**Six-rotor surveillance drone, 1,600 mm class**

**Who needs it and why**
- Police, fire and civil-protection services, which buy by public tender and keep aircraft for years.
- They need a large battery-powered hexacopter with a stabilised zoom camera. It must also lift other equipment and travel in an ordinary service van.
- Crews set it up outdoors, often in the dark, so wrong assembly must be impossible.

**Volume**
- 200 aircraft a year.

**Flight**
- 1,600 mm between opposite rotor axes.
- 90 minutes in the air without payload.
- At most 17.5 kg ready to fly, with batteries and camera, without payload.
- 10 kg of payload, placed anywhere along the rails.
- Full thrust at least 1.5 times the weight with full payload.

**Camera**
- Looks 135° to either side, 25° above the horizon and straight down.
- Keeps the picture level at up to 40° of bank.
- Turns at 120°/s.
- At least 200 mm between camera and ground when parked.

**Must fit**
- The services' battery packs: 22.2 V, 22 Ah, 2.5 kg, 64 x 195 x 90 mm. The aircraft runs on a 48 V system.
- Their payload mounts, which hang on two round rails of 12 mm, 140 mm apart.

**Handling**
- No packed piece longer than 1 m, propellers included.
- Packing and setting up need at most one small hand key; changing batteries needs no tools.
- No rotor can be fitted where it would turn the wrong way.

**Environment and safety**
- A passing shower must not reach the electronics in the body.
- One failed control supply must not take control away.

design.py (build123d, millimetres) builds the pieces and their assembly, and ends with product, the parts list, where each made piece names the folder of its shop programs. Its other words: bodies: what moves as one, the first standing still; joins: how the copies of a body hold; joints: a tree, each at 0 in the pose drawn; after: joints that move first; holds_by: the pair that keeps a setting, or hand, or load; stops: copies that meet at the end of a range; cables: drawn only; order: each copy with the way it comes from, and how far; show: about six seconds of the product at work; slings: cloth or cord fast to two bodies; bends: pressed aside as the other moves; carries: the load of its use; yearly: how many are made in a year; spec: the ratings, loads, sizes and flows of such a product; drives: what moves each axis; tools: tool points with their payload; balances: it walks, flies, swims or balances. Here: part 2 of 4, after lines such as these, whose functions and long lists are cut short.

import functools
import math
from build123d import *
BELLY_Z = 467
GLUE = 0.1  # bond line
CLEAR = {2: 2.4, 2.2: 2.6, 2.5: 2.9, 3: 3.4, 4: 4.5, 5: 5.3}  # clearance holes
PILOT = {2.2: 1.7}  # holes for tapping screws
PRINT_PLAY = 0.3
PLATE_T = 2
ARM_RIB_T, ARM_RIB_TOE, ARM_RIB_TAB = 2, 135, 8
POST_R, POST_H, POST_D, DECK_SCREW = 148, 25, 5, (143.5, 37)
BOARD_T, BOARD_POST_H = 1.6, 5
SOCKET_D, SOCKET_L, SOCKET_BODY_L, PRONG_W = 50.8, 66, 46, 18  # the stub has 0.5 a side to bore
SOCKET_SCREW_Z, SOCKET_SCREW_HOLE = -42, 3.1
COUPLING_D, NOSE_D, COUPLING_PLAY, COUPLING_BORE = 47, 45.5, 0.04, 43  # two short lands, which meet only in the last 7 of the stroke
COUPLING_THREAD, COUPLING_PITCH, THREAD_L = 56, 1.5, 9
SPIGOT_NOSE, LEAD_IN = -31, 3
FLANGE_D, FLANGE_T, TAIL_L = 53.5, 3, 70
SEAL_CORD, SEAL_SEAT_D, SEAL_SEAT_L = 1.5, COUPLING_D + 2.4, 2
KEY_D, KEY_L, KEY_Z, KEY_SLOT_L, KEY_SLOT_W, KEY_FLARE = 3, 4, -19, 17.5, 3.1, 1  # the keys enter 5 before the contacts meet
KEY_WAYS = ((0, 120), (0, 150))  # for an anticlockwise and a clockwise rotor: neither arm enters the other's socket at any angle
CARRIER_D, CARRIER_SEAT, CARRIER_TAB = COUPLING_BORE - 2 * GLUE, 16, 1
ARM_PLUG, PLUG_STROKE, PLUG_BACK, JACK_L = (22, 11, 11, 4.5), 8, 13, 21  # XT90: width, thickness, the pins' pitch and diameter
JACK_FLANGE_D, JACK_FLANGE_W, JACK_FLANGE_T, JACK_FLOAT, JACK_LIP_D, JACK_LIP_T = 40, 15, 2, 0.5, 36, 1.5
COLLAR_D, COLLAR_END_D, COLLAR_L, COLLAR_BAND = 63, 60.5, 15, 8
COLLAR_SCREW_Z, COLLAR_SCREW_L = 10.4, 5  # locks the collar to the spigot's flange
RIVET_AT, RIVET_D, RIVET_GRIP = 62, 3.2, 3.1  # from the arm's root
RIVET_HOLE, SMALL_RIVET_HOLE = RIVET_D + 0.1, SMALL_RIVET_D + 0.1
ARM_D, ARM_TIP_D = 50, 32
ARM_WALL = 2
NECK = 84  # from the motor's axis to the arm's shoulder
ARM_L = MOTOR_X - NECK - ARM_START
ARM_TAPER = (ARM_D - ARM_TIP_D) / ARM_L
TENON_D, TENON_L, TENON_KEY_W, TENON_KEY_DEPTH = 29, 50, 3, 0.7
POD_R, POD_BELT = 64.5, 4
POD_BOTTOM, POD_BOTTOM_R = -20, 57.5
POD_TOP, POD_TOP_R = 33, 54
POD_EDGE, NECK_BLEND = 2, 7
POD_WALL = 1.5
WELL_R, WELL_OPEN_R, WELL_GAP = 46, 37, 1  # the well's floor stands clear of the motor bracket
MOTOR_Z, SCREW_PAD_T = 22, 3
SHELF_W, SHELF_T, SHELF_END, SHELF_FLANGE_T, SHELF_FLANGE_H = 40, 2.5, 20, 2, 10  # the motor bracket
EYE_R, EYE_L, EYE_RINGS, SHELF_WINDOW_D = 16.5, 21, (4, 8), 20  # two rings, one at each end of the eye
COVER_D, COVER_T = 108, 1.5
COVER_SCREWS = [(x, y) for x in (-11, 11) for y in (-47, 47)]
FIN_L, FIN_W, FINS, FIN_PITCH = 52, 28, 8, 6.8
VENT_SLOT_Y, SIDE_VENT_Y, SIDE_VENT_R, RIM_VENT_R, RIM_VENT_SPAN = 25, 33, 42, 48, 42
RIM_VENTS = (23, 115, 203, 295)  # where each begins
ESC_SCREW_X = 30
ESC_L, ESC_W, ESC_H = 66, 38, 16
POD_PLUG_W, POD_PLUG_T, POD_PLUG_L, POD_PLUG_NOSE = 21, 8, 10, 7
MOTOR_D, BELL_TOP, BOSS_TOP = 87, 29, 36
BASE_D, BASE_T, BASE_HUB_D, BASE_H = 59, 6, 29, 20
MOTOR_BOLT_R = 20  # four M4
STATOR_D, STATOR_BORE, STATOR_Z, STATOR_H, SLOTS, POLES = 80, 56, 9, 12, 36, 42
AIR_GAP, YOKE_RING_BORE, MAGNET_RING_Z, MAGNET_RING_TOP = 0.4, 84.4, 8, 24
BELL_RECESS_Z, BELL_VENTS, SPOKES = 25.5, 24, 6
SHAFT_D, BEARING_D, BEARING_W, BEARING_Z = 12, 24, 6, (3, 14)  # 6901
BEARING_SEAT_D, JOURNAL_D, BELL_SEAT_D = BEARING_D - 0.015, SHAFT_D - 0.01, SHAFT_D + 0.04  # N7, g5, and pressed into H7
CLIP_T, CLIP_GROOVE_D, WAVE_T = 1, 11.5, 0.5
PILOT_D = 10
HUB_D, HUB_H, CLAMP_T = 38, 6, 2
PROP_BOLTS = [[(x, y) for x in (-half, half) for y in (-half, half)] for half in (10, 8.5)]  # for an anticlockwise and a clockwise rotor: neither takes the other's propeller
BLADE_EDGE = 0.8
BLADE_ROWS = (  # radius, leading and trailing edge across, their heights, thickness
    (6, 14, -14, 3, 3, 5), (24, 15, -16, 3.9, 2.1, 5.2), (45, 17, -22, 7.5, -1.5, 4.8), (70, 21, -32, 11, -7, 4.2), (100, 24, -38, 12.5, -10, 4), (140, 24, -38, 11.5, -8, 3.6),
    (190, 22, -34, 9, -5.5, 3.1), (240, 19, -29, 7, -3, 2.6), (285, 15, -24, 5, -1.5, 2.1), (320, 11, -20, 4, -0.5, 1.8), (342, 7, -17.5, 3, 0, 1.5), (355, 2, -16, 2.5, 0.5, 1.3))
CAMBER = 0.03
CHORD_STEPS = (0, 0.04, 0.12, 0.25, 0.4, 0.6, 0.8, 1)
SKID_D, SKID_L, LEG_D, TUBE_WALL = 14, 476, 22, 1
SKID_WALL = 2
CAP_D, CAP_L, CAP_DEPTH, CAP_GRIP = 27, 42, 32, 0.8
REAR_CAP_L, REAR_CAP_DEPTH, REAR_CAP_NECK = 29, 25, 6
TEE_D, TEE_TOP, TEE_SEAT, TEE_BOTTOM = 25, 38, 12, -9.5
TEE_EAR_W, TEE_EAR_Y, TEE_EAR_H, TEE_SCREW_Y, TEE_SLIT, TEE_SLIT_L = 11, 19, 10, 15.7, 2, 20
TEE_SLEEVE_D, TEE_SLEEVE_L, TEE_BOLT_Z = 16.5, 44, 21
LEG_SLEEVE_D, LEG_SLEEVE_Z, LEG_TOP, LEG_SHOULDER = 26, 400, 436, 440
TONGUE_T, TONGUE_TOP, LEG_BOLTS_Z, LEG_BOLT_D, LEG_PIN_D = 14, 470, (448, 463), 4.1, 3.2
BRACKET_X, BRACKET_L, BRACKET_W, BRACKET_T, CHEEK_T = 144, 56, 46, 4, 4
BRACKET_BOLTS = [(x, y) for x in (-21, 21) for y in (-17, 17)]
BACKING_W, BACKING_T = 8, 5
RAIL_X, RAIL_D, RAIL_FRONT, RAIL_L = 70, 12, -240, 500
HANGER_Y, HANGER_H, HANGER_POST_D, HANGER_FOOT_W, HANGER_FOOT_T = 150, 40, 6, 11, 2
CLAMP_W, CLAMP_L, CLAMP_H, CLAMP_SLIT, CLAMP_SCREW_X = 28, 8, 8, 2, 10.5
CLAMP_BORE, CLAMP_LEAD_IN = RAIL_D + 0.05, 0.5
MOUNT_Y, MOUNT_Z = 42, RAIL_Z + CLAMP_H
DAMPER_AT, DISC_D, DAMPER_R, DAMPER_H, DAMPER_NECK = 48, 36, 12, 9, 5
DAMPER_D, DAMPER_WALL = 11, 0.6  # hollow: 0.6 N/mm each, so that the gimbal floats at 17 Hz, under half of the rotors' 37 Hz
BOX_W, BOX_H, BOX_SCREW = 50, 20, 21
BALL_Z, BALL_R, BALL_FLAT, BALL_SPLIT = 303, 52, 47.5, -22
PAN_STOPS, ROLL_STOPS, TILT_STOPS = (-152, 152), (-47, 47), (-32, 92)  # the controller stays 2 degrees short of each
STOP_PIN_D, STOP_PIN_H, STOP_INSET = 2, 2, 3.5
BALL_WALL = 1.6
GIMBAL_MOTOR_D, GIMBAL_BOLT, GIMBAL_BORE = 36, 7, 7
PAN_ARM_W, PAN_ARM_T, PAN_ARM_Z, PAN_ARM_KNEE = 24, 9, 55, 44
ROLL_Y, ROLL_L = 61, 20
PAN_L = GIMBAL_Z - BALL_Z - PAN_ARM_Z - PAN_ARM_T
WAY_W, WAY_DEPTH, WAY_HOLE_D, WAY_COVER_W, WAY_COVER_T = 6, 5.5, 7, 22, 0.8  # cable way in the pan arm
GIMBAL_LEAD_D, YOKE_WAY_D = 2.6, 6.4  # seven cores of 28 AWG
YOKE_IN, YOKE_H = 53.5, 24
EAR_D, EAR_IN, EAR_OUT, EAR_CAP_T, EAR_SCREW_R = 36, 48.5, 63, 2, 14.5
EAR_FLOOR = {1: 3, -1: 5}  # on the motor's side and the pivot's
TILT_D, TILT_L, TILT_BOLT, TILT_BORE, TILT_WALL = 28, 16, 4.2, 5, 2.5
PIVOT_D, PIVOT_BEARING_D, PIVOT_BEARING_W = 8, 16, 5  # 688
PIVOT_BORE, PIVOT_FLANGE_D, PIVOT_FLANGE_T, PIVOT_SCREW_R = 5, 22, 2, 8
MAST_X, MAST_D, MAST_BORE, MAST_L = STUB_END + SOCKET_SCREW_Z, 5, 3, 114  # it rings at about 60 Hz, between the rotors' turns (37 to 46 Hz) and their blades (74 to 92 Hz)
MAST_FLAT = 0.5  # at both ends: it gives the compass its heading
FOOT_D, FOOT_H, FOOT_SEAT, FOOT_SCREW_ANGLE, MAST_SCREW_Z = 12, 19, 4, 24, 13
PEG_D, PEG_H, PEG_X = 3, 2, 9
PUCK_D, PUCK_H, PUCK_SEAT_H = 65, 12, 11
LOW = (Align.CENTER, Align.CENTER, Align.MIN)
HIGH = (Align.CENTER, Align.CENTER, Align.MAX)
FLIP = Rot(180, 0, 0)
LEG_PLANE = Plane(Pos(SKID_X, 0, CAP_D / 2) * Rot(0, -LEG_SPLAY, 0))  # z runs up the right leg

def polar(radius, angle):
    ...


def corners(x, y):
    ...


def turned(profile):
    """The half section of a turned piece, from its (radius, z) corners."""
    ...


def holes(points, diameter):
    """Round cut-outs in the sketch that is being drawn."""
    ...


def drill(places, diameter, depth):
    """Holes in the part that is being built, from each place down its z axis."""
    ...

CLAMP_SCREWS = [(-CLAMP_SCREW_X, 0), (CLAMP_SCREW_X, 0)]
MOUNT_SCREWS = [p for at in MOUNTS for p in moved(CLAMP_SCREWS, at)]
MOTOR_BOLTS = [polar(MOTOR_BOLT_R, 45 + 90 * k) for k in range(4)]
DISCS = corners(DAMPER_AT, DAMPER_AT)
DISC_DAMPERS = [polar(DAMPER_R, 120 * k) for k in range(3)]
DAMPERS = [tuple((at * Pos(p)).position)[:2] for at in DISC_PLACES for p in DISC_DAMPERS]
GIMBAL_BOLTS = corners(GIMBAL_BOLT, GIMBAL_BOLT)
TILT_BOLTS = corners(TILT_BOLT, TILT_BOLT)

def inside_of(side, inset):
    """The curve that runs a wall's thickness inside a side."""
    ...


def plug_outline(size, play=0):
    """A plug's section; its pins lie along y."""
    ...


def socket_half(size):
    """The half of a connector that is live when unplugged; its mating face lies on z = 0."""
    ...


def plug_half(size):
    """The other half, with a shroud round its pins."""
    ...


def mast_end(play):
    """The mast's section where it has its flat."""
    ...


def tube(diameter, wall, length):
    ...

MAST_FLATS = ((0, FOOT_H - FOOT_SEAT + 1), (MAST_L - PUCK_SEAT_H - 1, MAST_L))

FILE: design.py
def make_mast():
    with BuildPart() as mast:
        add(tube(MAST_D, (MAST_D - MAST_BORE) / 2, MAST_L))
        for start, end in MAST_FLATS:
            with Locations((MAST_D / 2 - MAST_FLAT, 0, start)):
                Box(MAST_D, MAST_D, end - start, align=(Align.MIN, Align.CENTER, Align.MIN), mode=Mode.SUBTRACT)
    return mast.part


PUCK_SEAT_OUTSIDE = [(4, 0), (5, 5), (13, 8.5), (13, PUCK_SEAT_H)]
PEGS = [(-PEG_X, 0), (PEG_X, 0)]


def make_antenna_seat():
    """It sits on the mast's flat, and two pegs set the compass on it."""
    with BuildPart() as seat:
        revolve(turned([(0, 0), *PUCK_SEAT_OUTSIDE, (0, PUCK_SEAT_H)]), Axis.Z)
        extrude(mast_end(GLUE), PUCK_SEAT_H, dir=(0, 0, 1), mode=Mode.SUBTRACT)
        with Locations(*[(*p, PUCK_SEAT_H) for p in PEGS]):
            Cylinder(PEG_D / 2, PEG_H, align=LOW)
    return seat.part


def make_puck():
    with BuildPart() as puck:
        Cylinder(PUCK_D / 2, PUCK_H, align=LOW)
        fillet(puck.edges().sort_by(Axis.Z)[-1], 6)
        fillet(puck.edges().sort_by(Axis.Z)[0], 3)
        drill([Pos(p) * FLIP for p in PEGS], PEG_D + PRINT_PLAY, PEG_H + 0.5)
    return puck.part


# Arm coupling: a coded spigot in a socket that is screwed and bonded into its stub, drawn home by a collar nut

SOCKET_OUTSIDE = [(SOCKET_D / 2 - 0.5, -SOCKET_L), (SOCKET_D / 2, -SOCKET_L + 1), (SOCKET_D / 2, 0), (COUPLING_THREAD / 2 - 0.5, 0), (COUPLING_THREAD / 2, 0.5), (COUPLING_THREAD / 2, THREAD_L - 1), (COUPLING_THREAD / 2 - 1, THREAD_L)]
SOCKET_STEP, NOSE_LAND = SPIGOT_NOSE - 1, SPIGOT_NOSE + 7.5
JACK_FRONT = SOCKET_STEP - JACK_LIP_T
JACK_BACK = JACK_FRONT - JACK_FLANGE_T - 0.2
SOCKET_MOUTH = [(SEAL_SEAT_D / 2 + 0.3, THREAD_L), (SEAL_SEAT_D / 2, THREAD_L - 0.5), (SEAL_SEAT_D / 2, THREAD_L - SEAL_SEAT_L), (COUPLING_D / 2, THREAD_L - 2 * SEAL_SEAT_L),
                (COUPLING_D / 2, NOSE_LAND + 2.5), (NOSE_D / 2, NOSE_LAND), (NOSE_D / 2, SOCKET_STEP), (JACK_LIP_D / 2, SOCKET_STEP)]
SOCKET_REAR = [(JACK_LIP_D / 2, JACK_FRONT), (JACK_FLANGE_D / 2 + JACK_FLOAT, JACK_FRONT), (JACK_FLANGE_D / 2 + JACK_FLOAT, JACK_BACK), (COUPLING_BORE / 2, JACK_BACK), (COUPLING_BORE / 2, 1 - SOCKET_L), (COUPLING_BORE / 2 + 0.5, -SOCKET_L)]
RIB_SLOT_W, RIB_SLOT_L = ARM_RIB_T + 2 * GLUE, SOCKET_L + JACK_BACK + 1.1
KEY_PLACES = [[Rot(0, 0, way) * Pos(SOCKET_D / 2 - GLUE, 0, KEY_Z) * Rot(0, 90, 0) for way in ways] for ways in KEY_WAYS]
SOCKET_THREADS = {size: [Rot(0, 0, way) * Pos(SOCKET_D / 2, 0, SOCKET_SCREW_Z) * Rot(0, 90, 0) for way in (angle, -angle)] for size, angle in ((3, 90), (2.5, 180 - FOOT_SCREW_ANGLE))}  # for its own screws and a mast foot's


def make_arm_socket(hand=0):
    """Two slotted prongs reach in over the arm's rib, which also clocks it."""
    with BuildPart() as socket:
        revolve(turned(SOCKET_OUTSIDE + SOCKET_MOUTH + SOCKET_REAR), Axis.Z)
        with Locations(*[(0, side * (PRONG_W + SOCKET_D) / 2, -SOCKET_BODY_L) for side in (-1, 1)]):
            Box(SOCKET_D, SOCKET_D, SOCKET_L, align=HIGH, mode=Mode.SUBTRACT)
        for side in (-1, 1):
            with BuildSketch(Plane.YZ.offset(side * (COUPLING_BORE / 2 - 0.3))):
                with Locations((0, -SOCKET_L)):
                    SlotOverall(2 * RIB_SLOT_L, RIB_SLOT_W, rotation=90)
            extrude(amount=side * SOCKET_D, mode=Mode.SUBTRACT)
        drill([at * Pos(0, 0, 1) for at in KEY_PLACES[hand]], KEY_D - 0.02, KEY_L + 1)
        for size, places in SOCKET_THREADS.items():
            drill(places, size, 6)
    return socket.part


def make_arm_socket_cw():
    return make_arm_socket(1)


def arm_bore(at):
    """The arm's inside radius, so far from its root."""
    return (ARM_D - ARM_TAPER * at) / 2 - ARM_WALL


TAIL_Z = THREAD_L + FLANGE_T
SPIGOT_R, NOSE_R, TAIL_BORE_R = (COUPLING_D - COUPLING_PLAY) / 2, (NOSE_D - COUPLING_PLAY) / 2, COUPLING_BORE / 2 - 0.3
SPIGOT_OUTSIDE = [(NOSE_R - 0.6, SPIGOT_NOSE), (NOSE_R, SPIGOT_NOSE + LEAD_IN), (NOSE_R, -2 - LEAD_IN), (SPIGOT_R, -2), (SPIGOT_R, THREAD_L), (FLANGE_D / 2, THREAD_L), (FLANGE_D / 2, TAIL_Z),
                  (arm_bore(0) - GLUE, TAIL_Z), (arm_bore(TAIL_L) - GLUE, TAIL_Z + TAIL_L)]
SPIGOT_INSIDE = [(arm_bore(TAIL_L) - 1, TAIL_Z + TAIL_L), (TAIL_BORE_R, TAIL_Z + TAIL_L / 2), (TAIL_BORE_R, SPIGOT_NOSE + CARRIER_SEAT), (COUPLING_BORE / 2, SPIGOT_NOSE + CARRIER_SEAT), (COUPLING_BORE / 2, SPIGOT_NOSE)]
RIVET_PLACE = Pos(arm_bore(RIVET_AT) + ARM_WALL, 0, RIVET_AT) * Rot(0, 90, 0)
COLLAR_SCREW_PLACE = Pos(FLANGE_D / 2 + COLLAR_SCREW_L, 0, COLLAR_SCREW_Z) * Rot(0, 90, 0)


def make_arm_spigot(hand=0):
    flare = KEY_SLOT_W / 2 + KEY_FLARE
    with BuildPart() as spigot:
        revolve(turned(SPIGOT_OUTSIDE + SPIGOT_INSIDE), Axis.Z)
        for way in KEY_WAYS[hand]:
            with BuildSketch(Plane(Rot(0, 0, way) * Plane.YZ.location)):
                with Locations((0, SPIGOT_NOSE)):
                    SlotOverall(2 * KEY_SLOT_L, KEY_SLOT_W, rotation=90)
                    Polygon((-flare, 0), (flare, 0), (KEY_SLOT_W / 2, LEAD_IN), (-KEY_SLOT_W / 2, LEAD_IN), align=None)
            extrude(amount=COUPLING_D, mode=Mode.SUBTRACT)
        drill([Pos(0, 0, TAIL_Z) * RIVET_PLACE], RIVET_HOLE, 6)
    return spigot.part


def make_arm_spigot_cw():
    return make_arm_spigot(1)


COLLAR_START = 0.5
COLLAR_LAND = (COLLAR_L - COLLAR_START - COLLAR_BAND) / 2
COLLAR_OUTSIDE = [(COLLAR_END_D / 2 - 0.5, COLLAR_START), (COLLAR_END_D / 2, COLLAR_START + 0.5), (COLLAR_END_D / 2, COLLAR_START + COLLAR_LAND - 1.25), (COLLAR_D / 2, COLLAR_START + COLLAR_LAND),
                  (COLLAR_D / 2, COLLAR_L - COLLAR_LAND), (COLLAR_END_D / 2, COLLAR_L - COLLAR_LAND + 1.25), (COLLAR_END_D / 2, COLLAR_L - 1), (COLLAR_END_D / 2 - 1, COLLAR_L)]
COLLAR_INSIDE = [(ARM_D / 2 + 0.3, COLLAR_L), (ARM_D / 2 + 0.3, TAIL_Z), (COUPLING_THREAD / 2 + 0.2, TAIL_Z), (COUPLING_THREAD / 2 + 0.2, THREAD_L), (COUPLING_THREAD / 2, THREAD_L), (COUPLING_THREAD / 2, COLLAR_START)]


def make_collar_nut():
    with BuildPart() as nut:
        revolve(turned(COLLAR_OUTSIDE + COLLAR_INSIDE), Axis.Z)
        drill([COLLAR_SCREW_PLACE], 3, COLLAR_SCREW_L)
    return nut.part


def carrier_outline(tab, play):
    """A bulkhead round one half of the arm's connector, clocked by a tab."""
    with BuildSketch() as outline:
        Circle(CARRIER_D / 2)
        with Locations(*[(CARRIER_D / 2, side * (tab / 2 + 1.7)) for side in (-1, 1)]):
            SlotCenterToCenter(2, 3.4, mode=Mode.SUBTRACT)
        Rectangle(CARRIER_D / 2 + CARRIER_TAB, tab, align=(Align.MIN, Align.CENTER))
        add(plug_outline(ARM_PLUG, play), mode=Mode.SUBTRACT)
    return outline.sketch


def make_contact_carrier():
    """It holds the plug fast; its tab lies in the spigot's key slot."""
    with BuildPart() as carrier:
        extrude(carrier_outline(KEY_SLOT_W - GLUE, GLUE), PLATE_T, dir=(0, 0, 1))
    return carrier.part


def make_jack_carrier():
    """It shuts the jack's flange in behind the socket's lip, and lets it float, so that any arm of that hand finds it; its tab lies in the rib's slot."""
    with BuildPart() as carrier:
        extrude(carrier_outline(RIB_SLOT_W - GLUE, JACK_FLOAT), PLATE_T, dir=(0, 0, 1))
    return carrier.part


MATING_Z = SPIGOT_NOSE + PLUG_STROKE
SIGNAL_PINS = [(-2.5, 0), (2.5, 0)]


def make_arm_jack():
    with BuildPart() as jack:
        add(socket_half(ARM_PLUG))
        with BuildSketch(Plane.XY.offset(JACK_BACK - MATING_Z)):
            Circle(JACK_FLANGE_D / 2)
            Rectangle(JACK_FLANGE_W, JACK_FLANGE_D + 1, mode=Mode.INTERSECT)
        extrude(amount=JACK_FLANGE_T)
        drill(SIGNAL_PINS, 1, 6)
    return jack.part


def make_arm_plug():
    with BuildPart() as plug:
        add(plug_half(ARM_PLUG))
        with Locations(*SIGNAL_PINS):
            Cylinder(0.5, 5, align=HIGH)
    return plug.part


# Arm and pod

TENON_END = ARM_L + TENON_L
TENON_RIVET = Pos(TENON_D / 2, 0, TENON_END - EYE_RINGS[1] / 2) * Rot(0, 90, 0)
ARM_OUTSIDE = [(ARM_D / 2, 0), (ARM_TIP_D / 2, ARM_L), (TENON_D / 2, ARM_L), (TENON_D / 2, TENON_END - 0.5), (TENON_D / 2 - 0.5, TENON_END)]
ARM_INSIDE = [(TENON_D / 2 - ARM_WALL - 0.3, TENON_END), (TENON_D / 2 - ARM_WALL, ARM_L - 0.8), (arm_bore(ARM_L - 3), ARM_L - 3), (arm_bore(0), 0)]


def arm_blank():
    """The arm as it leaves the mould; the key on its tenon sets the pod and the motor upright."""
    with BuildPart() as arm:
        revolve(turned(ARM_OUTSIDE + ARM_INSIDE), Axis.Z)
        with Locations((0, TENON_D / 2, ARM_L)):
            Box(TENON_KEY_W, 2 * TENON_KEY_DEPTH, TENON_L - 1, align=LOW)
    return arm.part


def make_arm():
    with BuildPart() as arm:
        add(arm_blank())
        drill([RIVET_PLACE * Pos(0, 0, 1)], RIVET_HOLE, ARM_WALL + 2)
        drill([TENON_RIVET], SMALL_RIVET_HOLE, ARM_WALL + 2)
    return arm.part


COVER_SEAT, WELL_Z = POD_BOTTOM + COVER_T, MOTOR_Z + WELL_GAP + POD_WALL
POD_MOUTH = Plane.YZ.offset(-NECK).location * FLIP
COVER_PILOTS = [Pos(*p, COVER_SEAT) * FLIP for p in COVER_SCREWS]


def pod_bowl(inset):
    """The pod's half section, with the motor's well above and the cover's recess below."""
    side = inside_of(Edge.make_three_point_arc((POD_BOTTOM_R, POD_BOTTOM), (POD_R, POD_BELT), (POD_TOP_R, POD_TOP)), inset)
    with BuildSketch() as hollows:
        Polygon((0, WELL_Z), (WELL_R, WELL_Z), (WELL_R + 0.4, POD_TOP), (0, POD_TOP), align=None)
        Polygon((0, POD_BOTTOM), (COVER_D / 2 + 0.4, POD_BOTTOM), (COVER_D / 2 + 0.2, COVER_SEAT), (0, COVER_SEAT), align=None)
        if inset:
            offset(amount=inset)
    with BuildSketch(Plane.XZ) as section:
        with BuildLine():
            add(side)
            Polyline(side @ 1, (0, (side @ 1).Y), (0, (side @ 0).Y), side @ 0)
        make_face()
        with Locations((0, POD_BOTTOM + inset)):
            Rectangle(2 * NECK, POD_TOP - POD_BOTTOM - 2 * inset, align=(Align.CENTER, Align.MIN), mode=Mode.INTERSECT)
        if not inset:
            fillet(section.vertices().filter_by(lambda v: v.X > 0), POD_EDGE)
        add(hollows.sketch, mode=Mode.SUBTRACT)
    return section.sketch


def pod_body(inset=0):
    """The closed pod with its neck: its outside, or the room within a wall of that thickness."""
    with BuildPart() as body:
        revolve(pod_bowl(inset), Axis.Z)
        with BuildSketch(Plane.YZ.offset(inset - NECK)):
            Circle(ARM_TIP_D / 2 - inset)
        extrude(amount=NECK - WELL_R)
        fillet(body.edges(Select.NEW).filter_by(GeomType.BSPLINE), NECK_BLEND + inset)
    return body.part


def pod_hatch():
    """The opening under the cover, which leaves a ledge, and a land for each pair of screws."""
    with BuildSketch() as hatch:
        Circle(COVER_D / 2 - 3)
        with GridLocations(1, 2 * (COVER_SCREWS[-1][1] + 6), 1, 2):
            RectangleRounded(2 * COVER_SCREWS[-1][0] + 10, 20, 1.5, mode=Mode.SUBTRACT)
        fillet(hatch.vertices().filter_by(lambda v: math.hypot(v.X, v.Y) > COVER_D / 2 - 3.01), 2.2)
    return hatch.sketch


def tenon_seat():
    """The keyed bore for the arm's tenon, at the pod's mouth."""
    with BuildSketch(Plane.YZ.offset(-NECK)) as seat:
        Circle(TENON_D / 2 + GLUE)
        Rectangle(TENON_D / 2 + TENON_KEY_DEPTH + GLUE, TENON_KEY_W + 2 * GLUE, align=(Align.MIN, Align.CENTER))
    return seat.sketch


def make_pod():
    with BuildPart() as pod:
        add(pod_body())
        add(pod_body(POD_WALL), mode=Mode.SUBTRACT)
        drill([Pos(0, 0, POD_TOP)], 2 * WELL_OPEN_R, POD_TOP)
        extrude(pod_hatch(), POD_BOTTOM, dir=(0, 0, 1), mode=Mode.SUBTRACT)
        drill(COVER_PILOTS, PILOT[2.2], POD_WALL)
        extrude(tenon_seat(), TENON_L, dir=(1, 0, 0), mode=Mode.SUBTRACT)
    return pod.part


def make_screw_pad():
    """Bonded inside the pod, it gives a pair of cover screws their length of thread."""
    pitch = 2 * COVER_SCREWS[-1][0]
    with BuildPart() as pad:
        with BuildSketch():
            SlotCenterToCenter(pitch, 6)
            holes([(-pitch / 2, 0), (pitch / 2, 0)], PILOT[2.2])
        extrude(amount=SCREW_PAD_T)
    return pad.part


EYE_FRONT = TENON_L - NECK
EYE_BACK, SHELF_Z, FLANGE_Z = EYE_FRONT - EYE_L, MOTOR_Z - SHELF_T, MOTOR_Z - SHELF_FLANGE_H
EYE_GAP = (EYE_BACK + EYE_RINGS[0], EYE_FRONT - EYE_RINGS[1])
EYE_RIVET = Pos(EYE_FRONT - EYE_RINGS[1] / 2, 0, -EYE_R) * FLIP


def eye_outline():
    """The motor bracket from the arm: a round eye, whose flanks run up to the shelf's flanges."""
    corner = Vector(SHELF_W / 2, FLANGE_Z)
    tangent = polar(EYE_R, math.degrees(math.atan2(corner.Y, corner.X) - math.acos(EYE_R / corner.length)))
    flank = [tangent, (corner.X, corner.Y), (corner.X, MOTOR_Z)]
    with BuildSketch(Plane.YZ.offset(EYE_BACK)) as outline:
        Circle(EYE_R)
        Polygon(*flank, *[(-y, z) for y, z in reversed(flank)], align=None)
    return outline.sketch


def shelf_outline():
    with BuildSketch() as outline:
        with Locations((EYE_BACK, 0)):
            RectangleRounded(SHELF_END - EYE_BACK, SHELF_W, 4, align=(Align.MIN, Align.CENTER))
    return outline.sketch


def shelf_channel():
    with BuildSketch() as channel:
        with Locations((EYE_FRONT, 0)):
            RectangleRounded(SHELF_END - EYE_FRONT + 12, SHELF_W - 2 * SHELF_FLANGE_T, 5.5, align=(Align.MIN, Align.CENTER))
    return channel.sketch


def eye_pocket():
    with BuildSketch() as pocket:
        with Locations((sum(EYE_GAP) / 2, 0)):
            RectangleRounded(EYE_GAP[1] - EYE_GAP[0], SHELF_W - 2 * SHELF_FLANGE_T, 4.2)
    return pocket.sketch


def make_motor_bracket():
    """A channel that stands out from two rings, keyed, bonded and riveted on the arm's tenon. It carries the motor, and the pod round it is a fairing."""
    with BuildPart() as bracket:
        extrude(eye_outline(), SHELF_END - EYE_BACK, dir=(1, 0, 0))
        with Locations((EYE_FRONT, 0, FLANGE_Z)):
            Box(2 * NECK, 2 * SHELF_W, SHELF_W, align=(Align.MIN, Align.CENTER, Align.MAX), mode=Mode.SUBTRACT)
        with Locations((sum(EYE_GAP) / 2, 0, FLANGE_Z)):
            Box(EYE_GAP[1] - EYE_GAP[0], 2 * SHELF_W, SHELF_W, align=HIGH, mode=Mode.SUBTRACT)
        extrude(shelf_outline(), MOTOR_Z, both=True, mode=Mode.INTERSECT)
        extrude(eye_pocket(), SHELF_Z, dir=(0, 0, 1), mode=Mode.SUBTRACT)
        extrude(shelf_channel(), SHELF_Z, dir=(0, 0, 1), mode=Mode.SUBTRACT)
        extrude(tenon_seat(), TENON_L, dir=(1, 0, 0), mode=Mode.SUBTRACT)
        drill([Pos(0, 0, MOTOR_Z)], SHELF_WINDOW_D, SHELF_T)
        drill([EYE_RIVET], SMALL_RIVET_HOLE, 4)
        drill([Pos(*p, MOTOR_Z) for p in MOTOR_BOLTS], CLEAR[4], SHELF_T)
    return bracket.part


def make_pod_cover():
    with BuildSketch() as side_window:
        Circle(SIDE_VENT_R)
        split(bisect_by=Plane.XZ.offset(-SIDE_VENT_Y), keep=Keep.BOTTOM)
        fillet(side_window.vertices(), 1.6)
    with BuildPart() as cover:
        with BuildSketch():
            Circle(COVER_D / 2)
            RectangleRounded(FIN_L, FIN_W, 1.6, mode=Mode.SUBTRACT)
            with GridLocations(1, 2 * VENT_SLOT_Y, 1, 2):
                SlotOverall(64, 4, mode=Mode.SUBTRACT)
            with PolarLocations(0, 2):
                add(side_window.sketch, mode=Mode.SUBTRACT)
            for start in RIM_VENTS:
                SlotArc(Edge.make_circle(RIM_VENT_R, start_angle=start, end_angle=start + RIM_VENT_SPAN), 3.4, mode=Mode.SUBTRACT)
            holes(COVER_SCREWS, CLEAR[2.2])
            holes([(-ESC_SCREW_X, 0), (ESC_SCREW_X, 0)], CLEAR[2.5])
        extrude(amount=COVER_T)
    return cover.part


POD_PLUGS = [Pos(0, side * ESC_W / 2, ESC_H / 2) * Rot(-90 * side, 0, 0) for side in (-1, 1)]  # for supply and throttle, and for the phases


def make_speed_controller():
    """Its heat sink lies on the cover, z = 0, with the fins in the window; it has a keyed socket in each side."""
    with BuildPart() as controller:
        with BuildSketch():
            RectangleRounded(ESC_L, ESC_W, 3)
        extrude(amount=ESC_H)
        drill([Pos(side * ESC_SCREW_X, 0) * FLIP for side in (-1, 1)], 2.5, 6)
        with Locations(*POD_PLUGS):
            Box(POD_PLUG_W - 2, POD_PLUG_T - 2, POD_PLUG_NOSE, align=HIGH, mode=Mode.SUBTRACT)
        with GridLocations(FIN_PITCH, 1, FINS, 1):
            Box(2, FIN_W - 2, COVER_T, align=HIGH)
    return controller.part


def make_pod_plug():
    with BuildPart() as plug:
        with BuildSketch():
            RectangleRounded(POD_PLUG_W, POD_PLUG_T, 2)
        extrude(amount=POD_PLUG_L)
        Box(POD_PLUG_W - 1.98, POD_PLUG_T - 1.98, POD_PLUG_NOSE, align=HIGH)
    return plug.part


# Motor

BEARING_SHOULDER_D = 21.5
BASE_OUTSIDE = [(BASE_D / 2 - 0.5, 0), (BASE_D / 2, 0.5), (BASE_D / 2, STATOR_Z), (STATOR_BORE / 2 - 0.02, STATOR_Z), (STATOR_BORE / 2 - 0.02, BASE_H - 0.5), (STATOR_BORE / 2 - 0.5, BASE_H)]
BASE_INSIDE = [(BEARING_D / 2 + 0.3, BASE_H), (BEARING_SEAT_D / 2, BASE_H - 0.3), (BEARING_SEAT_D / 2, BEARING_Z[1]), (BEARING_SHOULDER_D / 2, BEARING_Z[1]),
               (BEARING_SHOULDER_D / 2, BEARING_Z[0] + BEARING_W), (BEARING_SEAT_D / 2, BEARING_Z[0] + BEARING_W), (BEARING_SEAT_D / 2, 0.3), (BEARING_D / 2 + 0.3, 0)]
BASE_WALL_R = STATOR_BORE / 2 - 1.5
BASE_VENTS = [polar(MOTOR_BOLT_R + 0.5, 90 * k + side * 14) for k in range(4) for side in (-1, 1)]


def make_motor_base():
    with BuildPart() as base:
        revolve(turned(BASE_OUTSIDE + BASE_INSIDE), Axis.Z)
        with BuildSketch(Plane.XY.offset(BASE_T)):
            Circle(BASE_WALL_R)
            Circle(BASE_HUB_D / 2, mode=Mode.SUBTRACT)
        extrude(amount=BASE_H, mode=Mode.SUBTRACT)
        drill([Pos(*p, BASE_H) for p in MOTOR_BOLTS], 4, BASE_H)
        drill([Pos(*p, BASE_H) for p in BASE_VENTS], 8, BASE_H)
    return base.part


def make_stator():
    with BuildPart() as stator:
        with BuildSketch(Plane.XY.offset(STATOR_Z)):
            Circle(STATOR_D / 2)
            Circle(STATOR_BORE / 2, mode=Mode.SUBTRACT)
            with PolarLocations(STATOR_D / 2, SLOTS, start_angle=180 / SLOTS):
                Rectangle(17, 1, mode=Mode.SUBTRACT)
        extrude(amount=STATOR_H)
        with BuildSketch(Plane.XY.offset(STATOR_Z - 2.5)):  # the coils
            with PolarLocations(STATOR_D / 2 - 5, SLOTS):
                Rectangle(7, 4.2)
        extrude(amount=STATOR_H + 5)
    return stator.part


def make_magnet_ring():
    with BuildPart() as ring:
        with BuildSketch(Plane.XY.offset(MAGNET_RING_Z)):
            Circle(MOTOR_D / 2)
            Circle(YOKE_RING_BORE / 2, mode=Mode.SUBTRACT)
        extrude(amount=MAGNET_RING_TOP - MAGNET_RING_Z)
        with BuildSketch(Plane.XY.offset(STATOR_Z)):
            with PolarLocations(STATOR_D / 2 + AIR_GAP, POLES):
                Rectangle(2, 5, align=(Align.MIN, Align.CENTER))
        extrude(amount=STATOR_H)
    return ring.part


BELL_SKIRT = MAGNET_RING_TOP - 2.5
BELL_OUTSIDE = [(YOKE_RING_BORE / 2 - 0.4, BELL_SKIRT), (YOKE_RING_BORE / 2 - 0.02, BELL_SKIRT + 0.4), (YOKE_RING_BORE / 2 - 0.02, MAGNET_RING_TOP), (MOTOR_D / 2, MAGNET_RING_TOP), (MOTOR_D / 2, BELL_TOP - 1), (MOTOR_D / 2 - 1, BELL_TOP),
                (HUB_D / 2, BELL_TOP), (HUB_D / 2 - 1, BELL_TOP + 1), (HUB_D / 2 - 1, BOSS_TOP)]
BELL_INSIDE = [(SHAFT_D / 2, BOSS_TOP), (SHAFT_D / 2, BELL_RECESS_Z + 0.4), (SHAFT_D / 2 + 0.4, BELL_RECESS_Z), (STATOR_D / 2 + AIR_GAP, BELL_RECESS_Z), (STATOR_D / 2 + AIR_GAP, BELL_SKIRT)]
VENT_W = 3


def bell_windows():
    with BuildSketch() as windows:
        Circle(STATOR_D / 2 - 1.5)
        Circle(HUB_D / 2 + 1.5, mode=Mode.SUBTRACT)
        with PolarLocations(0, SPOKES):
            Rectangle(MOTOR_D / 2, 6, align=(Align.MIN, Align.CENTER), mode=Mode.SUBTRACT)
        fillet(windows.vertices(), 3.5)
    return windows.sketch


def make_motor_bell(hand=0):
    with BuildPart() as bell:
        revolve(turned(BELL_OUTSIDE + BELL_INSIDE), Axis.Z)
        extrude(bell_windows(), BOSS_TOP, dir=(0, 0, 1), mode=Mode.SUBTRACT)
        with BuildSketch(Plane.XY.offset(BELL_RECESS_Z)):
            with PolarLocations(MOTOR_D / 2, BELL_VENTS):
                Rectangle(8, VENT_W)
        extrude(amount=-BELL_RECESS_Z, mode=Mode.SUBTRACT)
        drill([Pos(*p, BOSS_TOP) for p in PROP_BOLTS[hand]], 3, BOSS_TOP)
    return bell.part


def make_motor_bell_cw():
    return make_motor_bell(1)


CLIP_Z = BEARING_Z[0] - CLIP_T
COLLAR_Z = BEARING_Z[1] + BEARING_W + WAVE_T
SHAFT_TOP = BOSS_TOP + HUB_H + CLAMP_T
SHAFT_OUTSIDE = [(SHAFT_D / 2 - 0.4, 0.3), (JOURNAL_D / 2, 0.7), (JOURNAL_D / 2, CLIP_Z - 0.1), (CLIP_GROOVE_D / 2, CLIP_Z - 0.1), (CLIP_GROOVE_D / 2, BEARING_Z[0]), (JOURNAL_D / 2, BEARING_Z[0]), (JOURNAL_D / 2, COLLAR_Z), (7.75, COLLAR_Z), (7.75, BELL_RECESS_Z),
                 (BELL_SEAT_D / 2, BELL_RECESS_Z), (BELL_SEAT_D / 2, BOSS_TOP - 1), (SHAFT_D / 2 - 0.3, BOSS_TOP - 0.3), (PILOT_D / 2 - 0.02, BOSS_TOP - 0.3), (PILOT_D / 2 - 0.02, SHAFT_TOP - 0.5), (PILOT_D / 2 - 0.5, SHAFT_TOP)]
SHAFT_BORE = 8


def make_motor_shaft():
    with BuildPart() as shaft:
        revolve(turned(SHAFT_OUTSIDE + [(SHAFT_BORE / 2, SHAFT_TOP), (SHAFT_BORE / 2, 0.3)]), Axis.Z)
    return shaft.part


# Propeller

def blade_point(row, u, side):
    """A point of a blade's section: u runs from the leading to the trailing edge; side is 1 above, -1 below, 0 on the mean line."""
    r, lead, trail, lead_z, trail_z, thick = row
    aerofoil = min(1, (r - BLADE_ROWS[0][0]) / 60)
    crest = u ** (1 - 0.4 * aerofoil)
    half = BLADE_EDGE / 2 + (thick - BLADE_EDGE) * 2 * crest * (1 - crest)
    return r, lead + (trail - lead) * u, lead_z + (trail_z - lead_z) * u + CAMBER * aerofoil * (lead - trail) * 4 * u * (1 - u) + side * half

def blade_section(row):
    with BuildLine() as section:
        for side in (1, -1):
            Spline([blade_point(row, u, side) for u in CHORD_STEPS])
        for u in (0, 1):
            Line(blade_point(row, u, 1), blade_point(row, u, -1))
    return Face(section.wire())


@functools.cache
def propeller_blank():
    """A propeller that turns anticlockwise seen from above, without its holes."""
    with BuildPart() as blade:
        loft([blade_section(row) for row in BLADE_ROWS])
    with BuildPart() as propeller:
        revolve(turned([(0, 0), (HUB_D / 2 - 0.3, 0), (HUB_D / 2, HUB_H / 2), (HUB_D / 2 - 0.3, HUB_H), (0, HUB_H)]).rotate(Axis.Z, 90), Axis.Z)
        with PolarLocations(0, 2):
            add(blade.part)
    return propeller.part


def make_propeller_ccw(hand=0):
    with BuildPart() as propeller:
        add(propeller_blank())
        drill([Pos(0, 0, HUB_H)], PILOT_D, HUB_H)
        drill([Pos(*p, HUB_H) for p in PROP_BOLTS[hand]], CLEAR[3], HUB_H)
    return propeller.part


def make_propeller_cw():
    with BuildPart() as propeller:
        mirror(make_propeller_ccw(1), Plane.XZ)
    return propeller.part


def make_propeller_clamp(hand=0):
    with BuildPart() as clamp:
        with BuildSketch():
            Circle(HUB_D / 2 - 0.5)
            holes([(0, 0)], PILOT_D)
            holes(PROP_BOLTS[hand], CLEAR[3])
        extrude(amount=CLAMP_T)
    return clamp.part


def make_propeller_clamp_cw():
    return make_propeller_clamp(1)


# Landing gear

BRACKET_PLACE = Pos(BRACKET_X, 0, BELLY_Z)
LEG_IN_BRACKET = BRACKET_PLACE.inverse() * LEG_PLANE.location
LEG_BOLT_PLACES = [Pos(0, 0, z) * Rot(90, 0, 0) for z in LEG_BOLTS_Z]
FORK_GAP = TONGUE_T + 0.1
FORK_W = FORK_GAP + 2 * CHEEK_T


def cheek_outline():
    """The side of the leg bracket: its flange, and the cheeks that follow the leg down to the sleeve's shoulder."""
    outer, inner = ((LEG_IN_BRACKET * Pos(side * LEG_SLEEVE_D / 2, 0, LEG_SHOULDER + 0.3)).position for side in (1, -1))
    with BuildSketch(Plane.XZ) as outline:
        Polygon((-BRACKET_L / 2, 0), (-BRACKET_L / 2, -BRACKET_T), (inner.X, inner.Z), (outer.X, outer.Z), (outer.X, 0), align=None)
        Rectangle(BRACKET_L, 2 * BRACKET_L, mode=Mode.INTERSECT)
        fillet(outline.vertices().sort_by(Axis.Y)[:2], 4)
    return outline.sketch


def bracket_flange():
    with BuildSketch() as flange:
        RectangleRounded(BRACKET_L, BRACKET_W, 5)
        holes(BRACKET_BOLTS, CLEAR[4])
    return flange.sketch


def make_leg_bracket():
    with BuildPart() as bracket:
        extrude(bracket_flange(), -BRACKET_T)
        extrude(cheek_outline(), FORK_W / 2, both=True)
        with Locations((0, 0, -BRACKET_T)):
            Box(2 * BRACKET_L, FORK_GAP, BRACKET_L, align=HIGH, mode=Mode.SUBTRACT)
        drill([LEG_IN_BRACKET * at * Pos(0, 0, FORK_W) for at in LEG_BOLT_PLACES], LEG_BOLT_D, 2 * FORK_W)
    return bracket.part


LEG_SLEEVE_OUTSIDE = [(LEG_SLEEVE_D / 2 - 1, LEG_SLEEVE_Z), (LEG_SLEEVE_D / 2, LEG_SLEEVE_Z + 1), (LEG_SLEEVE_D / 2, LEG_BOLTS_Z[0]), (8.5, TONGUE_TOP - 2), (TONGUE_T / 2 - 1, TONGUE_TOP)]
LEG_SLEEVE_INSIDE = [(LEG_D / 2 + GLUE, LEG_TOP), (LEG_D / 2 + GLUE, LEG_SLEEVE_Z + 0.4), (LEG_D / 2 + 0.5, LEG_SLEEVE_Z)]
LEG_PIN_PLACE = Pos(0, 0, LEG_SLEEVE_Z + 16) * Rot(90, 0, 0)
TEE_BOLT_PLACE = Pos(0, 0, TEE_BOLT_Z) * Rot(0, 90, 0)


def make_leg_sleeve():
    with BuildPart() as sleeve:
        revolve(turned(LEG_SLEEVE_OUTSIDE + [(0, TONGUE_TOP), (0, LEG_TOP)] + LEG_SLEEVE_INSIDE), Axis.Z)
        with Locations(*[(0, side * (TONGUE_T + 10) / 2, LEG_SHOULDER) for side in (-1, 1)]):
            Box(LEG_SLEEVE_D, 10, TONGUE_TOP, align=LOW, mode=Mode.SUBTRACT)
        drill([at * Pos(0, 0, TONGUE_T) for at in LEG_BOLT_PLACES], LEG_BOLT_D, 2 * TONGUE_T)
        drill([LEG_PIN_PLACE * Pos(0, 0, LEG_SLEEVE_D)], LEG_PIN_D, 2 * LEG_SLEEVE_D)
    return sleeve.part


def make_leg():
    with BuildPart() as leg:
        with Locations((0, 0, TEE_SEAT)):
            add(tube(LEG_D, TUBE_WALL, LEG_TOP - TEE_SEAT))
        drill([at * Pos(0, 0, LEG_D) for at in (LEG_PIN_PLACE, TEE_BOLT_PLACE)], LEG_PIN_D, 2 * LEG_D)
    return leg.part


TEE_OUTSIDE = [(4, TEE_BOTTOM), (6.3, -8.8), (9, -6), (11.2, -1.5), (TEE_D / 2, 10), (TEE_D / 2, TEE_TOP)]
TEE_INSIDE = [(LEG_D / 2 + 0.4, TEE_TOP), (LEG_D / 2 + 0.025, TEE_TOP - 0.4), (LEG_D / 2 + 0.025, TEE_SEAT)]
TEE_SCREW_PLACE = Pos(TEE_EAR_W / 2, TEE_SCREW_Y, TEE_TOP - TEE_EAR_H / 2) * Rot(0, 90, 0)


def tee_ear():
    with BuildSketch() as ear:
        Circle(TEE_D / 2)
        Rectangle(TEE_EAR_W, TEE_EAR_Y, align=(Align.CENTER, Align.MIN))
        fillet(ear.vertices().filter_by(lambda v: abs(abs(v.X) - TEE_EAR_W / 2) < 0.01 and v.Y < TEE_EAR_Y - 1), 3.5)
        Circle(LEG_D / 2 + 0.5, mode=Mode.SUBTRACT)
    return ear.sketch


def make_tee():
    with BuildPart() as tee:
        revolve(turned(TEE_OUTSIDE + TEE_INSIDE + [(0, TEE_SEAT), (0, TEE_BOTTOM)]), Axis.Z)
        extrude(Pos(0, 0, TEE_TOP - TEE_EAR_H) * tee_ear(), TEE_EAR_H, dir=(0, 0, 1))
        Cylinder(TEE_SLEEVE_D / 2 + GLUE / 2, 2 * TEE_D, rotation=(90, 0, 0), mode=Mode.SUBTRACT)
        with BuildSketch(Plane.XZ):
            with Locations((0, TEE_TOP)):
                SlotOverall(2 * TEE_SLIT_L, TEE_SLIT, rotation=90)
        extrude(amount=-TEE_EAR_Y, mode=Mode.SUBTRACT)
        drill([TEE_SCREW_PLACE * Pos(0, 0, 2)], CLEAR[3], TEE_EAR_W / 2 + 2)
        drill([TEE_SCREW_PLACE], 3, TEE_EAR_W + 2)
        drill([TEE_BOLT_PLACE * Pos(0, 0, TEE_D)], LEG_PIN_D, 2 * TEE_D)
    return tee.part


TEE_SLEEVE_OUTSIDE = [(TEE_SLEEVE_D / 2 - 0.5, 0), (TEE_SLEEVE_D / 2, 2), (TEE_SLEEVE_D / 2, TEE_SLEEVE_L - 2), (TEE_SLEEVE_D / 2 - 0.5, TEE_SLEEVE_L)]


def make_tee_sleeve():
    with BuildPart() as sleeve:
        revolve(turned(TEE_SLEEVE_OUTSIDE + [(SKID_D / 2 + GLUE, TEE_SLEEVE_L), (SKID_D / 2 + GLUE, 0)]), Axis.Z)
    return sleeve.part


def make_skid():
    return tube(SKID_D, SKID_WALL, SKID_L)


def make_skid_cap():
    """Open at z = 0; its bore grips the skid."""
    grip = (SKID_D - CAP_GRIP) / 2
    with BuildPart() as cap:
        with BuildSketch(Plane.XZ):
            with BuildLine():
                Spline((9, 0), (12, 8), (CAP_D / 2, CAP_L / 2), tangents=((0.6, 1), (0, 1)))
                Spline((CAP_D / 2, CAP_L / 2), (11, CAP_L - 7), (4, CAP_L), tangents=((0, 1), (-1, 0.15)))
                Polyline((4, CAP_L), (0, CAP_L), (0, CAP_DEPTH), (grip, CAP_DEPTH), (grip, 1.5), (SKID_D / 2 + 0.5, 0), (9, 0))
            make_face()
        revolve(axis=Axis.Z)
    return cap.part


def make_rear_cap():
    """Shorter than the front one, with a neck at its mouth."""
    grip, neck = (SKID_D - CAP_GRIP) / 2, CAP_D / 2 - 3
    with BuildPart() as cap:
        with BuildSketch(Plane.XZ):
            with BuildLine():
                Spline((neck + 1.5, REAR_CAP_NECK), (CAP_D / 2, REAR_CAP_L / 2), tangents=((0.4, 1), (0, 1)))
                Spline((CAP_D / 2, REAR_CAP_L / 2), (11.5, REAR_CAP_L - 5), (5, REAR_CAP_L), tangents=((0, 1), (-1, 0.15)))
                Polyline((5, REAR_CAP_L), (0, REAR_CAP_L), (0, REAR_CAP_DEPTH), (grip, REAR_CAP_DEPTH), (grip, 1.5), (SKID_D / 2 + 0.5, 0), (neck - 0.5, 0), (neck, REAR_CAP_NECK), (neck + 1.5, REAR_CAP_NECK))
            make_face()
        revolve(axis=Axis.Z)
    return cap.part


# Payload rails and damped mount

def make_rail():
    return tube(RAIL_D, TUBE_WALL, RAIL_L)


def clamp_outline():
    with BuildSketch() as outline:
        RectangleRounded(CLAMP_W, 2 * CLAMP_H, 0.8)
    return outline.sketch


def make_rail_clamp():
    """A slit collar round z; the screw on its +x side draws it shut."""
    with BuildPart() as clamp:
        with BuildSketch():
            add(clamp_outline())
            Circle(CLAMP_BORE / 2, mode=Mode.SUBTRACT)
            Rectangle(CLAMP_W, CLAMP_SLIT, align=(Align.MIN, Align.CENTER), mode=Mode.SUBTRACT)
        extrude(amount=CLAMP_L / 2, both=True)
        with Locations(Pos(0, 0, CLAMP_L / 2), FLIP * Pos(0, 0, CLAMP_L / 2)):
            Cone(CLAMP_BORE / 2 - CLAMP_LEAD_IN, CLAMP_BORE / 2 + CLAMP_LEAD_IN, 2 * CLAMP_LEAD_IN, align=HIGH, mode=Mode.SUBTRACT)
        drill([Pos(x, CLAMP_H, 0) * Rot(-90, 0, 0) for x, _ in CLAMP_SCREWS], CLEAR[3], 2 * CLAMP_H)
    return clamp.part


def make_hanger_backing():
    with BuildPart() as backing:
        with BuildSketch():
            SlotCenterToCenter(2 * CLAMP_SCREW_X, BACKING_W)
            holes(CLAMP_SCREWS, 3)
        extrude(amount=BACKING_T)
    return backing.part


def make_hanger_foot():
    """It spreads a hanger's two posts over the belly; a steel screw runs through each post and keeps it pressed on."""
    with BuildPart() as foot:
        with BuildSketch():
            SlotCenterToCenter(2 * CLAMP_SCREW_X, HANGER_FOOT_W)
            holes(CLAMP_SCREWS, CLEAR[3])
        extrude(amount=HANGER_FOOT_T)
    return foot.part


def make_mount_plate():
    with BuildPart() as plate:
        with BuildSketch():
            RectangleRounded(2 * RAIL_X + CLAMP_W + 4, 2 * DAMPER_AT + 14, 6)
            RectangleRounded(2 * DAMPER_AT + 16, 2 * MOUNT_Y - 4, 10, mode=Mode.SUBTRACT)
            with GridLocations(2 * RAIL_X + CLAMP_W + 4, 1, 2, 1):
                RectangleRounded(CLAMP_W + 10, 2 * MOUNT_Y - 16, 8, mode=Mode.SUBTRACT)
            holes(MOUNT_SCREWS + DISCS, CLEAR[3])
        extrude(amount=PLATE_T)
    return plate.part


def make_damper_disc():
    with BuildPart() as disc:
        with BuildSketch():
            Circle(DISC_D / 2)
            holes(DISC_DAMPERS, DAMPER_NECK)
            holes([(0, 0)], CLEAR[3])
        extrude(amount=PLATE_T)
    return disc.part


def make_damper():
    """A hollow silicone ball between two plates, with a neck and a lip for each."""
    neck, lip, bore = DAMPER_NECK / 2, DAMPER_NECK / 2 + 0.7, DAMPER_NECK / 2 - 0.8
    half = [(neck + 0.5 - DAMPER_WALL / 2, DAMPER_WALL), (bore, DAMPER_WALL), (bore, -PLATE_T - 1.5), (neck, -PLATE_T - 1.5), (lip, -PLATE_T), (neck, -PLATE_T), (neck, 0), (neck + 0.5, 0)]
    other = [(r, DAMPER_H - z) for r, z in half]
    with BuildPart() as damper:
        with BuildSketch(Plane.XZ):
            with BuildLine():
                Polyline(*half)
                Polyline(*other)
                ThreePointArc(half[-1], (DAMPER_D / 2, DAMPER_H / 2), other[-1])
                ThreePointArc(half[0], (DAMPER_D / 2 - DAMPER_WALL, DAMPER_H / 2), other[0])
            make_face()
        revolve(axis=Axis.Z)
    return damper.part


def make_gimbal_plate():
    with BuildPart() as plate:
        with BuildSketch() as sketch:
            Rectangle(BOX_W + 6, BOX_W + 6)
            for way in (45, -45):
                Rectangle(2 * math.sqrt(2) * DAMPER_AT, 20, rotation=way)
            with Locations(*DISCS):
                Circle(DISC_D / 2)
            fillet(sketch.vertices().filter_by(lambda v: math.hypot(v.X, v.Y) < 1.25 * DAMPER_AT), 3)
            holes(DISCS, POST_D + 4)
            holes(DAMPERS, DAMPER_NECK)
            holes(GIMBAL_BOLTS + corners(BOX_SCREW, BOX_SCREW), CLEAR[2.5])
            holes([(0, 0)], GIMBAL_BORE + 2 * GIMBAL_LEAD_D)
        extrude(amount=PLATE_T)
    return plate.part


BOX_WALL, BOX_SCREW_DEPTH, BOX_CABLE_AT, BOX_CABLE_D, CONTROLLER_Y = 1.5, 7, (0, 17), 8.1, -3
PANEL_THREAD, PANEL_FLANGE_T, PANEL_SOCKET_H, PANEL_PLUG_H = 8, 1.5, 7, 14


def box_outline():
    with BuildSketch() as outline:
        RectangleRounded(BOX_W, BOX_W, 4)
    return outline.sketch


def box_room():
    with BuildSketch() as room:
        Rectangle(BOX_W - 2 * BOX_WALL, BOX_W - 2 * BOX_WALL)
        with Locations(*corners(BOX_SCREW + 2, BOX_SCREW + 2)):
            RectangleRounded(10, 10, 3, mode=Mode.SUBTRACT)
        fillet(room.vertices().filter_by(lambda v: max(abs(v.X), abs(v.Y)) > BOX_W / 2 - BOX_WALL - 0.01), 2.4)
    return room.sketch


def make_control_box():
    with BuildPart() as box:
        extrude(box_outline(), BOX_H)
        extrude(box_room(), BOX_H - BOX_WALL, dir=(0, 0, 1), mode=Mode.SUBTRACT)
        drill([Pos(p) * FLIP for p in corners(BOX_SCREW, BOX_SCREW)], 2.5, BOX_SCREW_DEPTH)
        drill([Pos(*BOX_CABLE_AT, BOX_H)], BOX_CABLE_D, BOX_WALL)
    return box.part


def make_gimbal_socket():
    with BuildPart() as socket:
        revolve(turned([(0, -6), (PANEL_THREAD / 2, -6), (PANEL_THREAD / 2, 0), (5.5, 0), (5.5, PANEL_FLANGE_T), (3.5, PANEL_FLANGE_T), (3.5, PANEL_SOCKET_H), (0, PANEL_SOCKET_H)]), Axis.Z)
    return socket.part


def make_gimbal_plug():
    with BuildPart() as plug:
        revolve(turned([(3.49, PANEL_FLANGE_T), (5, PANEL_FLANGE_T), (5, PANEL_PLUG_H - 3), (4, PANEL_PLUG_H), (0, PANEL_PLUG_H), (0, PANEL_SOCKET_H), (3.49, PANEL_SOCKET_H)]), Axis.Z)
    return plug.part


def make_gimbal_controller():
    """A bought board; its drivers, on z = 0, are bonded to the box, which cools them."""
    with BuildPart() as board:
        with GridLocations(10, 1, 3, 1):
            Box(8, 8, 2, align=HIGH)
        with Locations((0, 0, -2)):
            Box(34, 26, BOARD_T, align=HIGH)
        with Locations((0, 0, -2 - BOARD_T)), GridLocations(1, 19, 1, 2):
            Box(26, 5, 4, align=HIGH)
    return board.part


# Gimbal. Each motor stands on its rotor's face, z = 0, and has a hollow shaft, two bearings and an encoder; a pin on the rotor runs in a groove of the stator, whose ends stop it.

def gimbal_rotor(diameter, length, bore, bolts, screw, stops):
    with BuildPart() as rotor:
        Cylinder(diameter / 2, length / 2 - 0.2, align=LOW)
        Cylinder(bore / 2 + 1, length - 1, align=LOW)
        with Locations((diameter / 2 - STOP_INSET, 0, length / 2)):
            Cylinder(STOP_PIN_D / 2, 2 * STOP_PIN_H)
        drill([FLIP], bore, length)
        drill([Pos(p) * FLIP for p in bolts], screw, 2 * screw)
    return rotor.part


def gimbal_stator(diameter, length, bore, bolts, screw, stops):
    track, play = diameter / 2 - STOP_INSET, 0.2
    with BuildPart() as stator:
        with Locations((0, 0, length)):
            Cylinder(diameter / 2, length / 2 - 0.2, align=HIGH)
        with BuildSketch(Plane.XY.offset(length / 2)):
            SlotArc(Edge.make_circle(track, start_angle=stops[0] + math.degrees(play / track), end_angle=stops[1] - math.degrees(play / track)), STOP_PIN_D + 2 * play)
        extrude(amount=STOP_PIN_H + 2 * play, mode=Mode.SUBTRACT)
        drill([Pos(0, 0, length - 1)], bore + 2.06, length)
        drill([Pos(0, 0, length)], bore, length)
        drill([Pos(*p, length) for p in bolts], screw, 2 * screw)
    return stator.part


PAN_MOTOR = (GIMBAL_MOTOR_D, PAN_L, GIMBAL_BORE, GIMBAL_BOLTS, 2.5, PAN_STOPS)
ROLL_MOTOR = (GIMBAL_MOTOR_D, ROLL_L, GIMBAL_BORE, GIMBAL_BOLTS, 2.5, ROLL_STOPS)
TILT_MOTOR = (TILT_D, TILT_L, TILT_BORE, TILT_BOLTS, 2, TILT_STOPS)
PAN_ARM_TOP, PAN_ARM_BACK = PAN_ARM_Z + PAN_ARM_T, ROLL_Y + ROLL_L + PAN_ARM_T
PAN_ARM_MITRE = PAN_ARM_T * math.tan(math.radians(22.5))
PAN_ARM_DROP = PAN_ARM_Z - (ROLL_Y + ROLL_L - PAN_ARM_KNEE)  # the slope runs at 45 degrees
PAN_ARM_OUTSIDE = [(-PAN_ARM_W / 2, PAN_ARM_TOP), (PAN_ARM_KNEE + PAN_ARM_MITRE, PAN_ARM_TOP), (PAN_ARM_BACK, PAN_ARM_DROP + PAN_ARM_MITRE), (PAN_ARM_BACK, -PAN_ARM_W / 2)]
PAN_ARM_BEND = 6
PAN_SCREWS = [Pos(*p, PAN_ARM_Z) * FLIP for p in GIMBAL_BOLTS]
ROLL_SCREWS = [Pos(x, PAN_ARM_BACK, z) * Rot(-90, 0, 0) for x, z in GIMBAL_BOLTS]
WAY_HOLE = Pos(0, PAN_ARM_BACK, 0) * Rot(-90, 0, 0)
SLOPE_MIDDLE = (Vector(PAN_ARM_OUTSIDE[1]) + Vector(PAN_ARM_OUTSIDE[2])) / 2
WAY_SCREWS = [Pos(side * GIMBAL_BOLT, SLOPE_MIDDLE.X, SLOPE_MIDDLE.Y) * Rot(-45, 0, 0) for side in (-1, 1)]
SINK_D, SINK = 5, 3  # counterbores for M2.5


def pan_arm_band(start, thickness, ends=None):
    """A strip that follows the pan arm's back, from start to start + thickness outside it, on the YZ plane."""
    (front, top), knee, hip, (back, bottom) = PAN_ARM_OUTSIDE
    front, bottom = ends or (front, bottom)
    with BuildSketch(Plane.YZ) as band:
        with BuildLine():
            for t in (start, start + thickness):
                mitre = t * PAN_ARM_MITRE / PAN_ARM_T
                FilletPolyline((front, top + t), (knee[0] + mitre, top + t), (back + t, hip[1] + mitre), (back + t, bottom), radius=PAN_ARM_BEND + max(t, 0))
            Line((front, top + start), (front, top + start + thickness))
            Line((back + start, bottom), (back + start + thickness, bottom))
        make_face()
    return band.sketch


def make_pan_arm():
    with BuildPart() as arm:
        extrude(pan_arm_band(-PAN_ARM_T, PAN_ARM_T), PAN_ARM_W / 2, both=True)
        extrude(pan_arm_band(-WAY_DEPTH, WAY_DEPTH + 1), WAY_W / 2, both=True, mode=Mode.SUBTRACT)
        drill(PAN_SCREWS + ROLL_SCREWS, CLEAR[2.5], PAN_ARM_T)
        drill(PAN_SCREWS + ROLL_SCREWS, SINK_D, SINK)
        drill([WAY_HOLE], WAY_HOLE_D, PAN_ARM_T)
        drill(WAY_SCREWS, 2, PAN_ARM_T)
    return arm.part


WAY_COVER_ENDS = (GIMBAL_MOTOR_D / 2 + 1, -PAN_ARM_W / 2)


def make_cable_cover():
    with BuildPart() as cover:
        extrude(pan_arm_band(0, WAY_COVER_T, WAY_COVER_ENDS), WAY_COVER_W / 2, both=True)
        drill([at * Pos(0, 0, 2) for at in WAY_SCREWS], CLEAR[2], 4)
    return cover.part


def on_side(side, x):
    """The plane square to the tilt axis, looking outward."""
    return Plane((side * x, 0, 0), x_dir=(0, 1, 0), z_dir=(side, 0, 0))


YOKE_SCREWS = [Pos(x, ROLL_Y - 4, z) * Rot(90, 0, 0) for x, z in GIMBAL_BOLTS]
EAR_SCREWS = [(0, side * EAR_SCREW_R) for side in (-1, 1)]
PIVOT_SCREWS = [(side * PIVOT_SCREW_R, 0) for side in (-1, 1)]


def make_yoke():
    with BuildPart() as yoke:
        with BuildSketch():
            Circle(ROLL_Y - 1)
            split(bisect_by=Plane.XZ, keep=Keep.BOTTOM)
        extrude(amount=YOKE_H / 2, both=True)
        Sphere(ROLL_Y - 1, mode=Mode.INTERSECT)
        with BuildSketch(Plane.XZ.offset(-ROLL_Y)):
            Circle(GIMBAL_MOTOR_D / 2)
        extrude(amount=12)
        Sphere(YOKE_IN, rotation=(0, 0, -90), mode=Mode.SUBTRACT)
        Torus(YOKE_IN + 1.2, YOKE_WAY_D / 2, mode=Mode.SUBTRACT)  # cable way
        for side in (1, -1):
            with BuildSketch(on_side(side, EAR_IN)):
                Circle(EAR_D / 2)
            extrude(amount=EAR_OUT - EAR_IN)
            with BuildSketch(on_side(side, EAR_IN + EAR_FLOOR[side])):
                Circle(EAR_D / 2 - BALL_WALL)
                holes(EAR_SCREWS, 5.6)
            extrude(amount=EAR_OUT, mode=Mode.SUBTRACT)
            drill([on_side(side, EAR_OUT).location * Pos(p) for p in EAR_SCREWS], PILOT[2.2], 7)
        floor = [on_side(side, EAR_IN + EAR_FLOOR[side]).location for side in (1, -1)]
        drill([floor[0] * Pos(p) for p in TILT_BOLTS], CLEAR[2], EAR_FLOOR[1])
        drill([floor[0]], TILT_BORE + 1, EAR_FLOOR[1])
        drill([floor[1]], PIVOT_D + 2 * PRINT_PLAY, EAR_FLOOR[-1])
        drill([floor[1] * Pos(p) for p in PIVOT_SCREWS], PILOT[2.2], EAR_FLOOR[-1])
        drill([Rot(0, 0, 18) * Pos(YOKE_IN + 1.4, -5, 0) * Rot(90, 0, 0)], YOKE_WAY_D - 0.4, 10)
        drill([Pos(0, ROLL_Y, 0) * Rot(-90, 0, 0)], GIMBAL_BORE, 12)
        drill(YOKE_SCREWS, CLEAR[2.5], 4)
        drill([at * FLIP for at in YOKE_SCREWS], SINK_D, 8)
    return yoke.part


EAR_CAP_OUTSIDE = [(EAR_D / 2, 0), (EAR_D / 2, EAR_CAP_T - 0.8), (EAR_D / 2 - 0.8, EAR_CAP_T)]


def make_ear_cap():
    with BuildPart() as cap:
        revolve(turned([(0, 0), *EAR_CAP_OUTSIDE, (0, EAR_CAP_T)]), Axis.Z)
        drill([Pos(*p, EAR_CAP_T) for p in EAR_SCREWS], CLEAR[2.2], EAR_CAP_T)
    return cap.part


PIVOT_REACH = EAR_IN + EAR_FLOOR[-1] - BALL_FLAT + PIVOT_BEARING_W
PIVOT_OUTSIDE = [(PIVOT_D / 2 - 0.4, -PIVOT_REACH), (PIVOT_D / 2, -PIVOT_REACH + 0.4), (PIVOT_D / 2, 0), (PIVOT_FLANGE_D / 2, 0), (PIVOT_FLANGE_D / 2, PIVOT_FLANGE_T)]


def make_tilt_pivot():
    with BuildPart() as pivot:
        revolve(turned([(PIVOT_BORE / 2, -PIVOT_REACH), *PIVOT_OUTSIDE, (PIVOT_BORE / 2, PIVOT_FLANGE_T)]), Axis.Z)
        drill([Pos(*p, PIVOT_FLANGE_T) for p in PIVOT_SCREWS], CLEAR[2.2], PIVOT_FLANGE_T)
    return pivot.part


TILT_X = EAR_IN - TILT_L  # the rotor's face
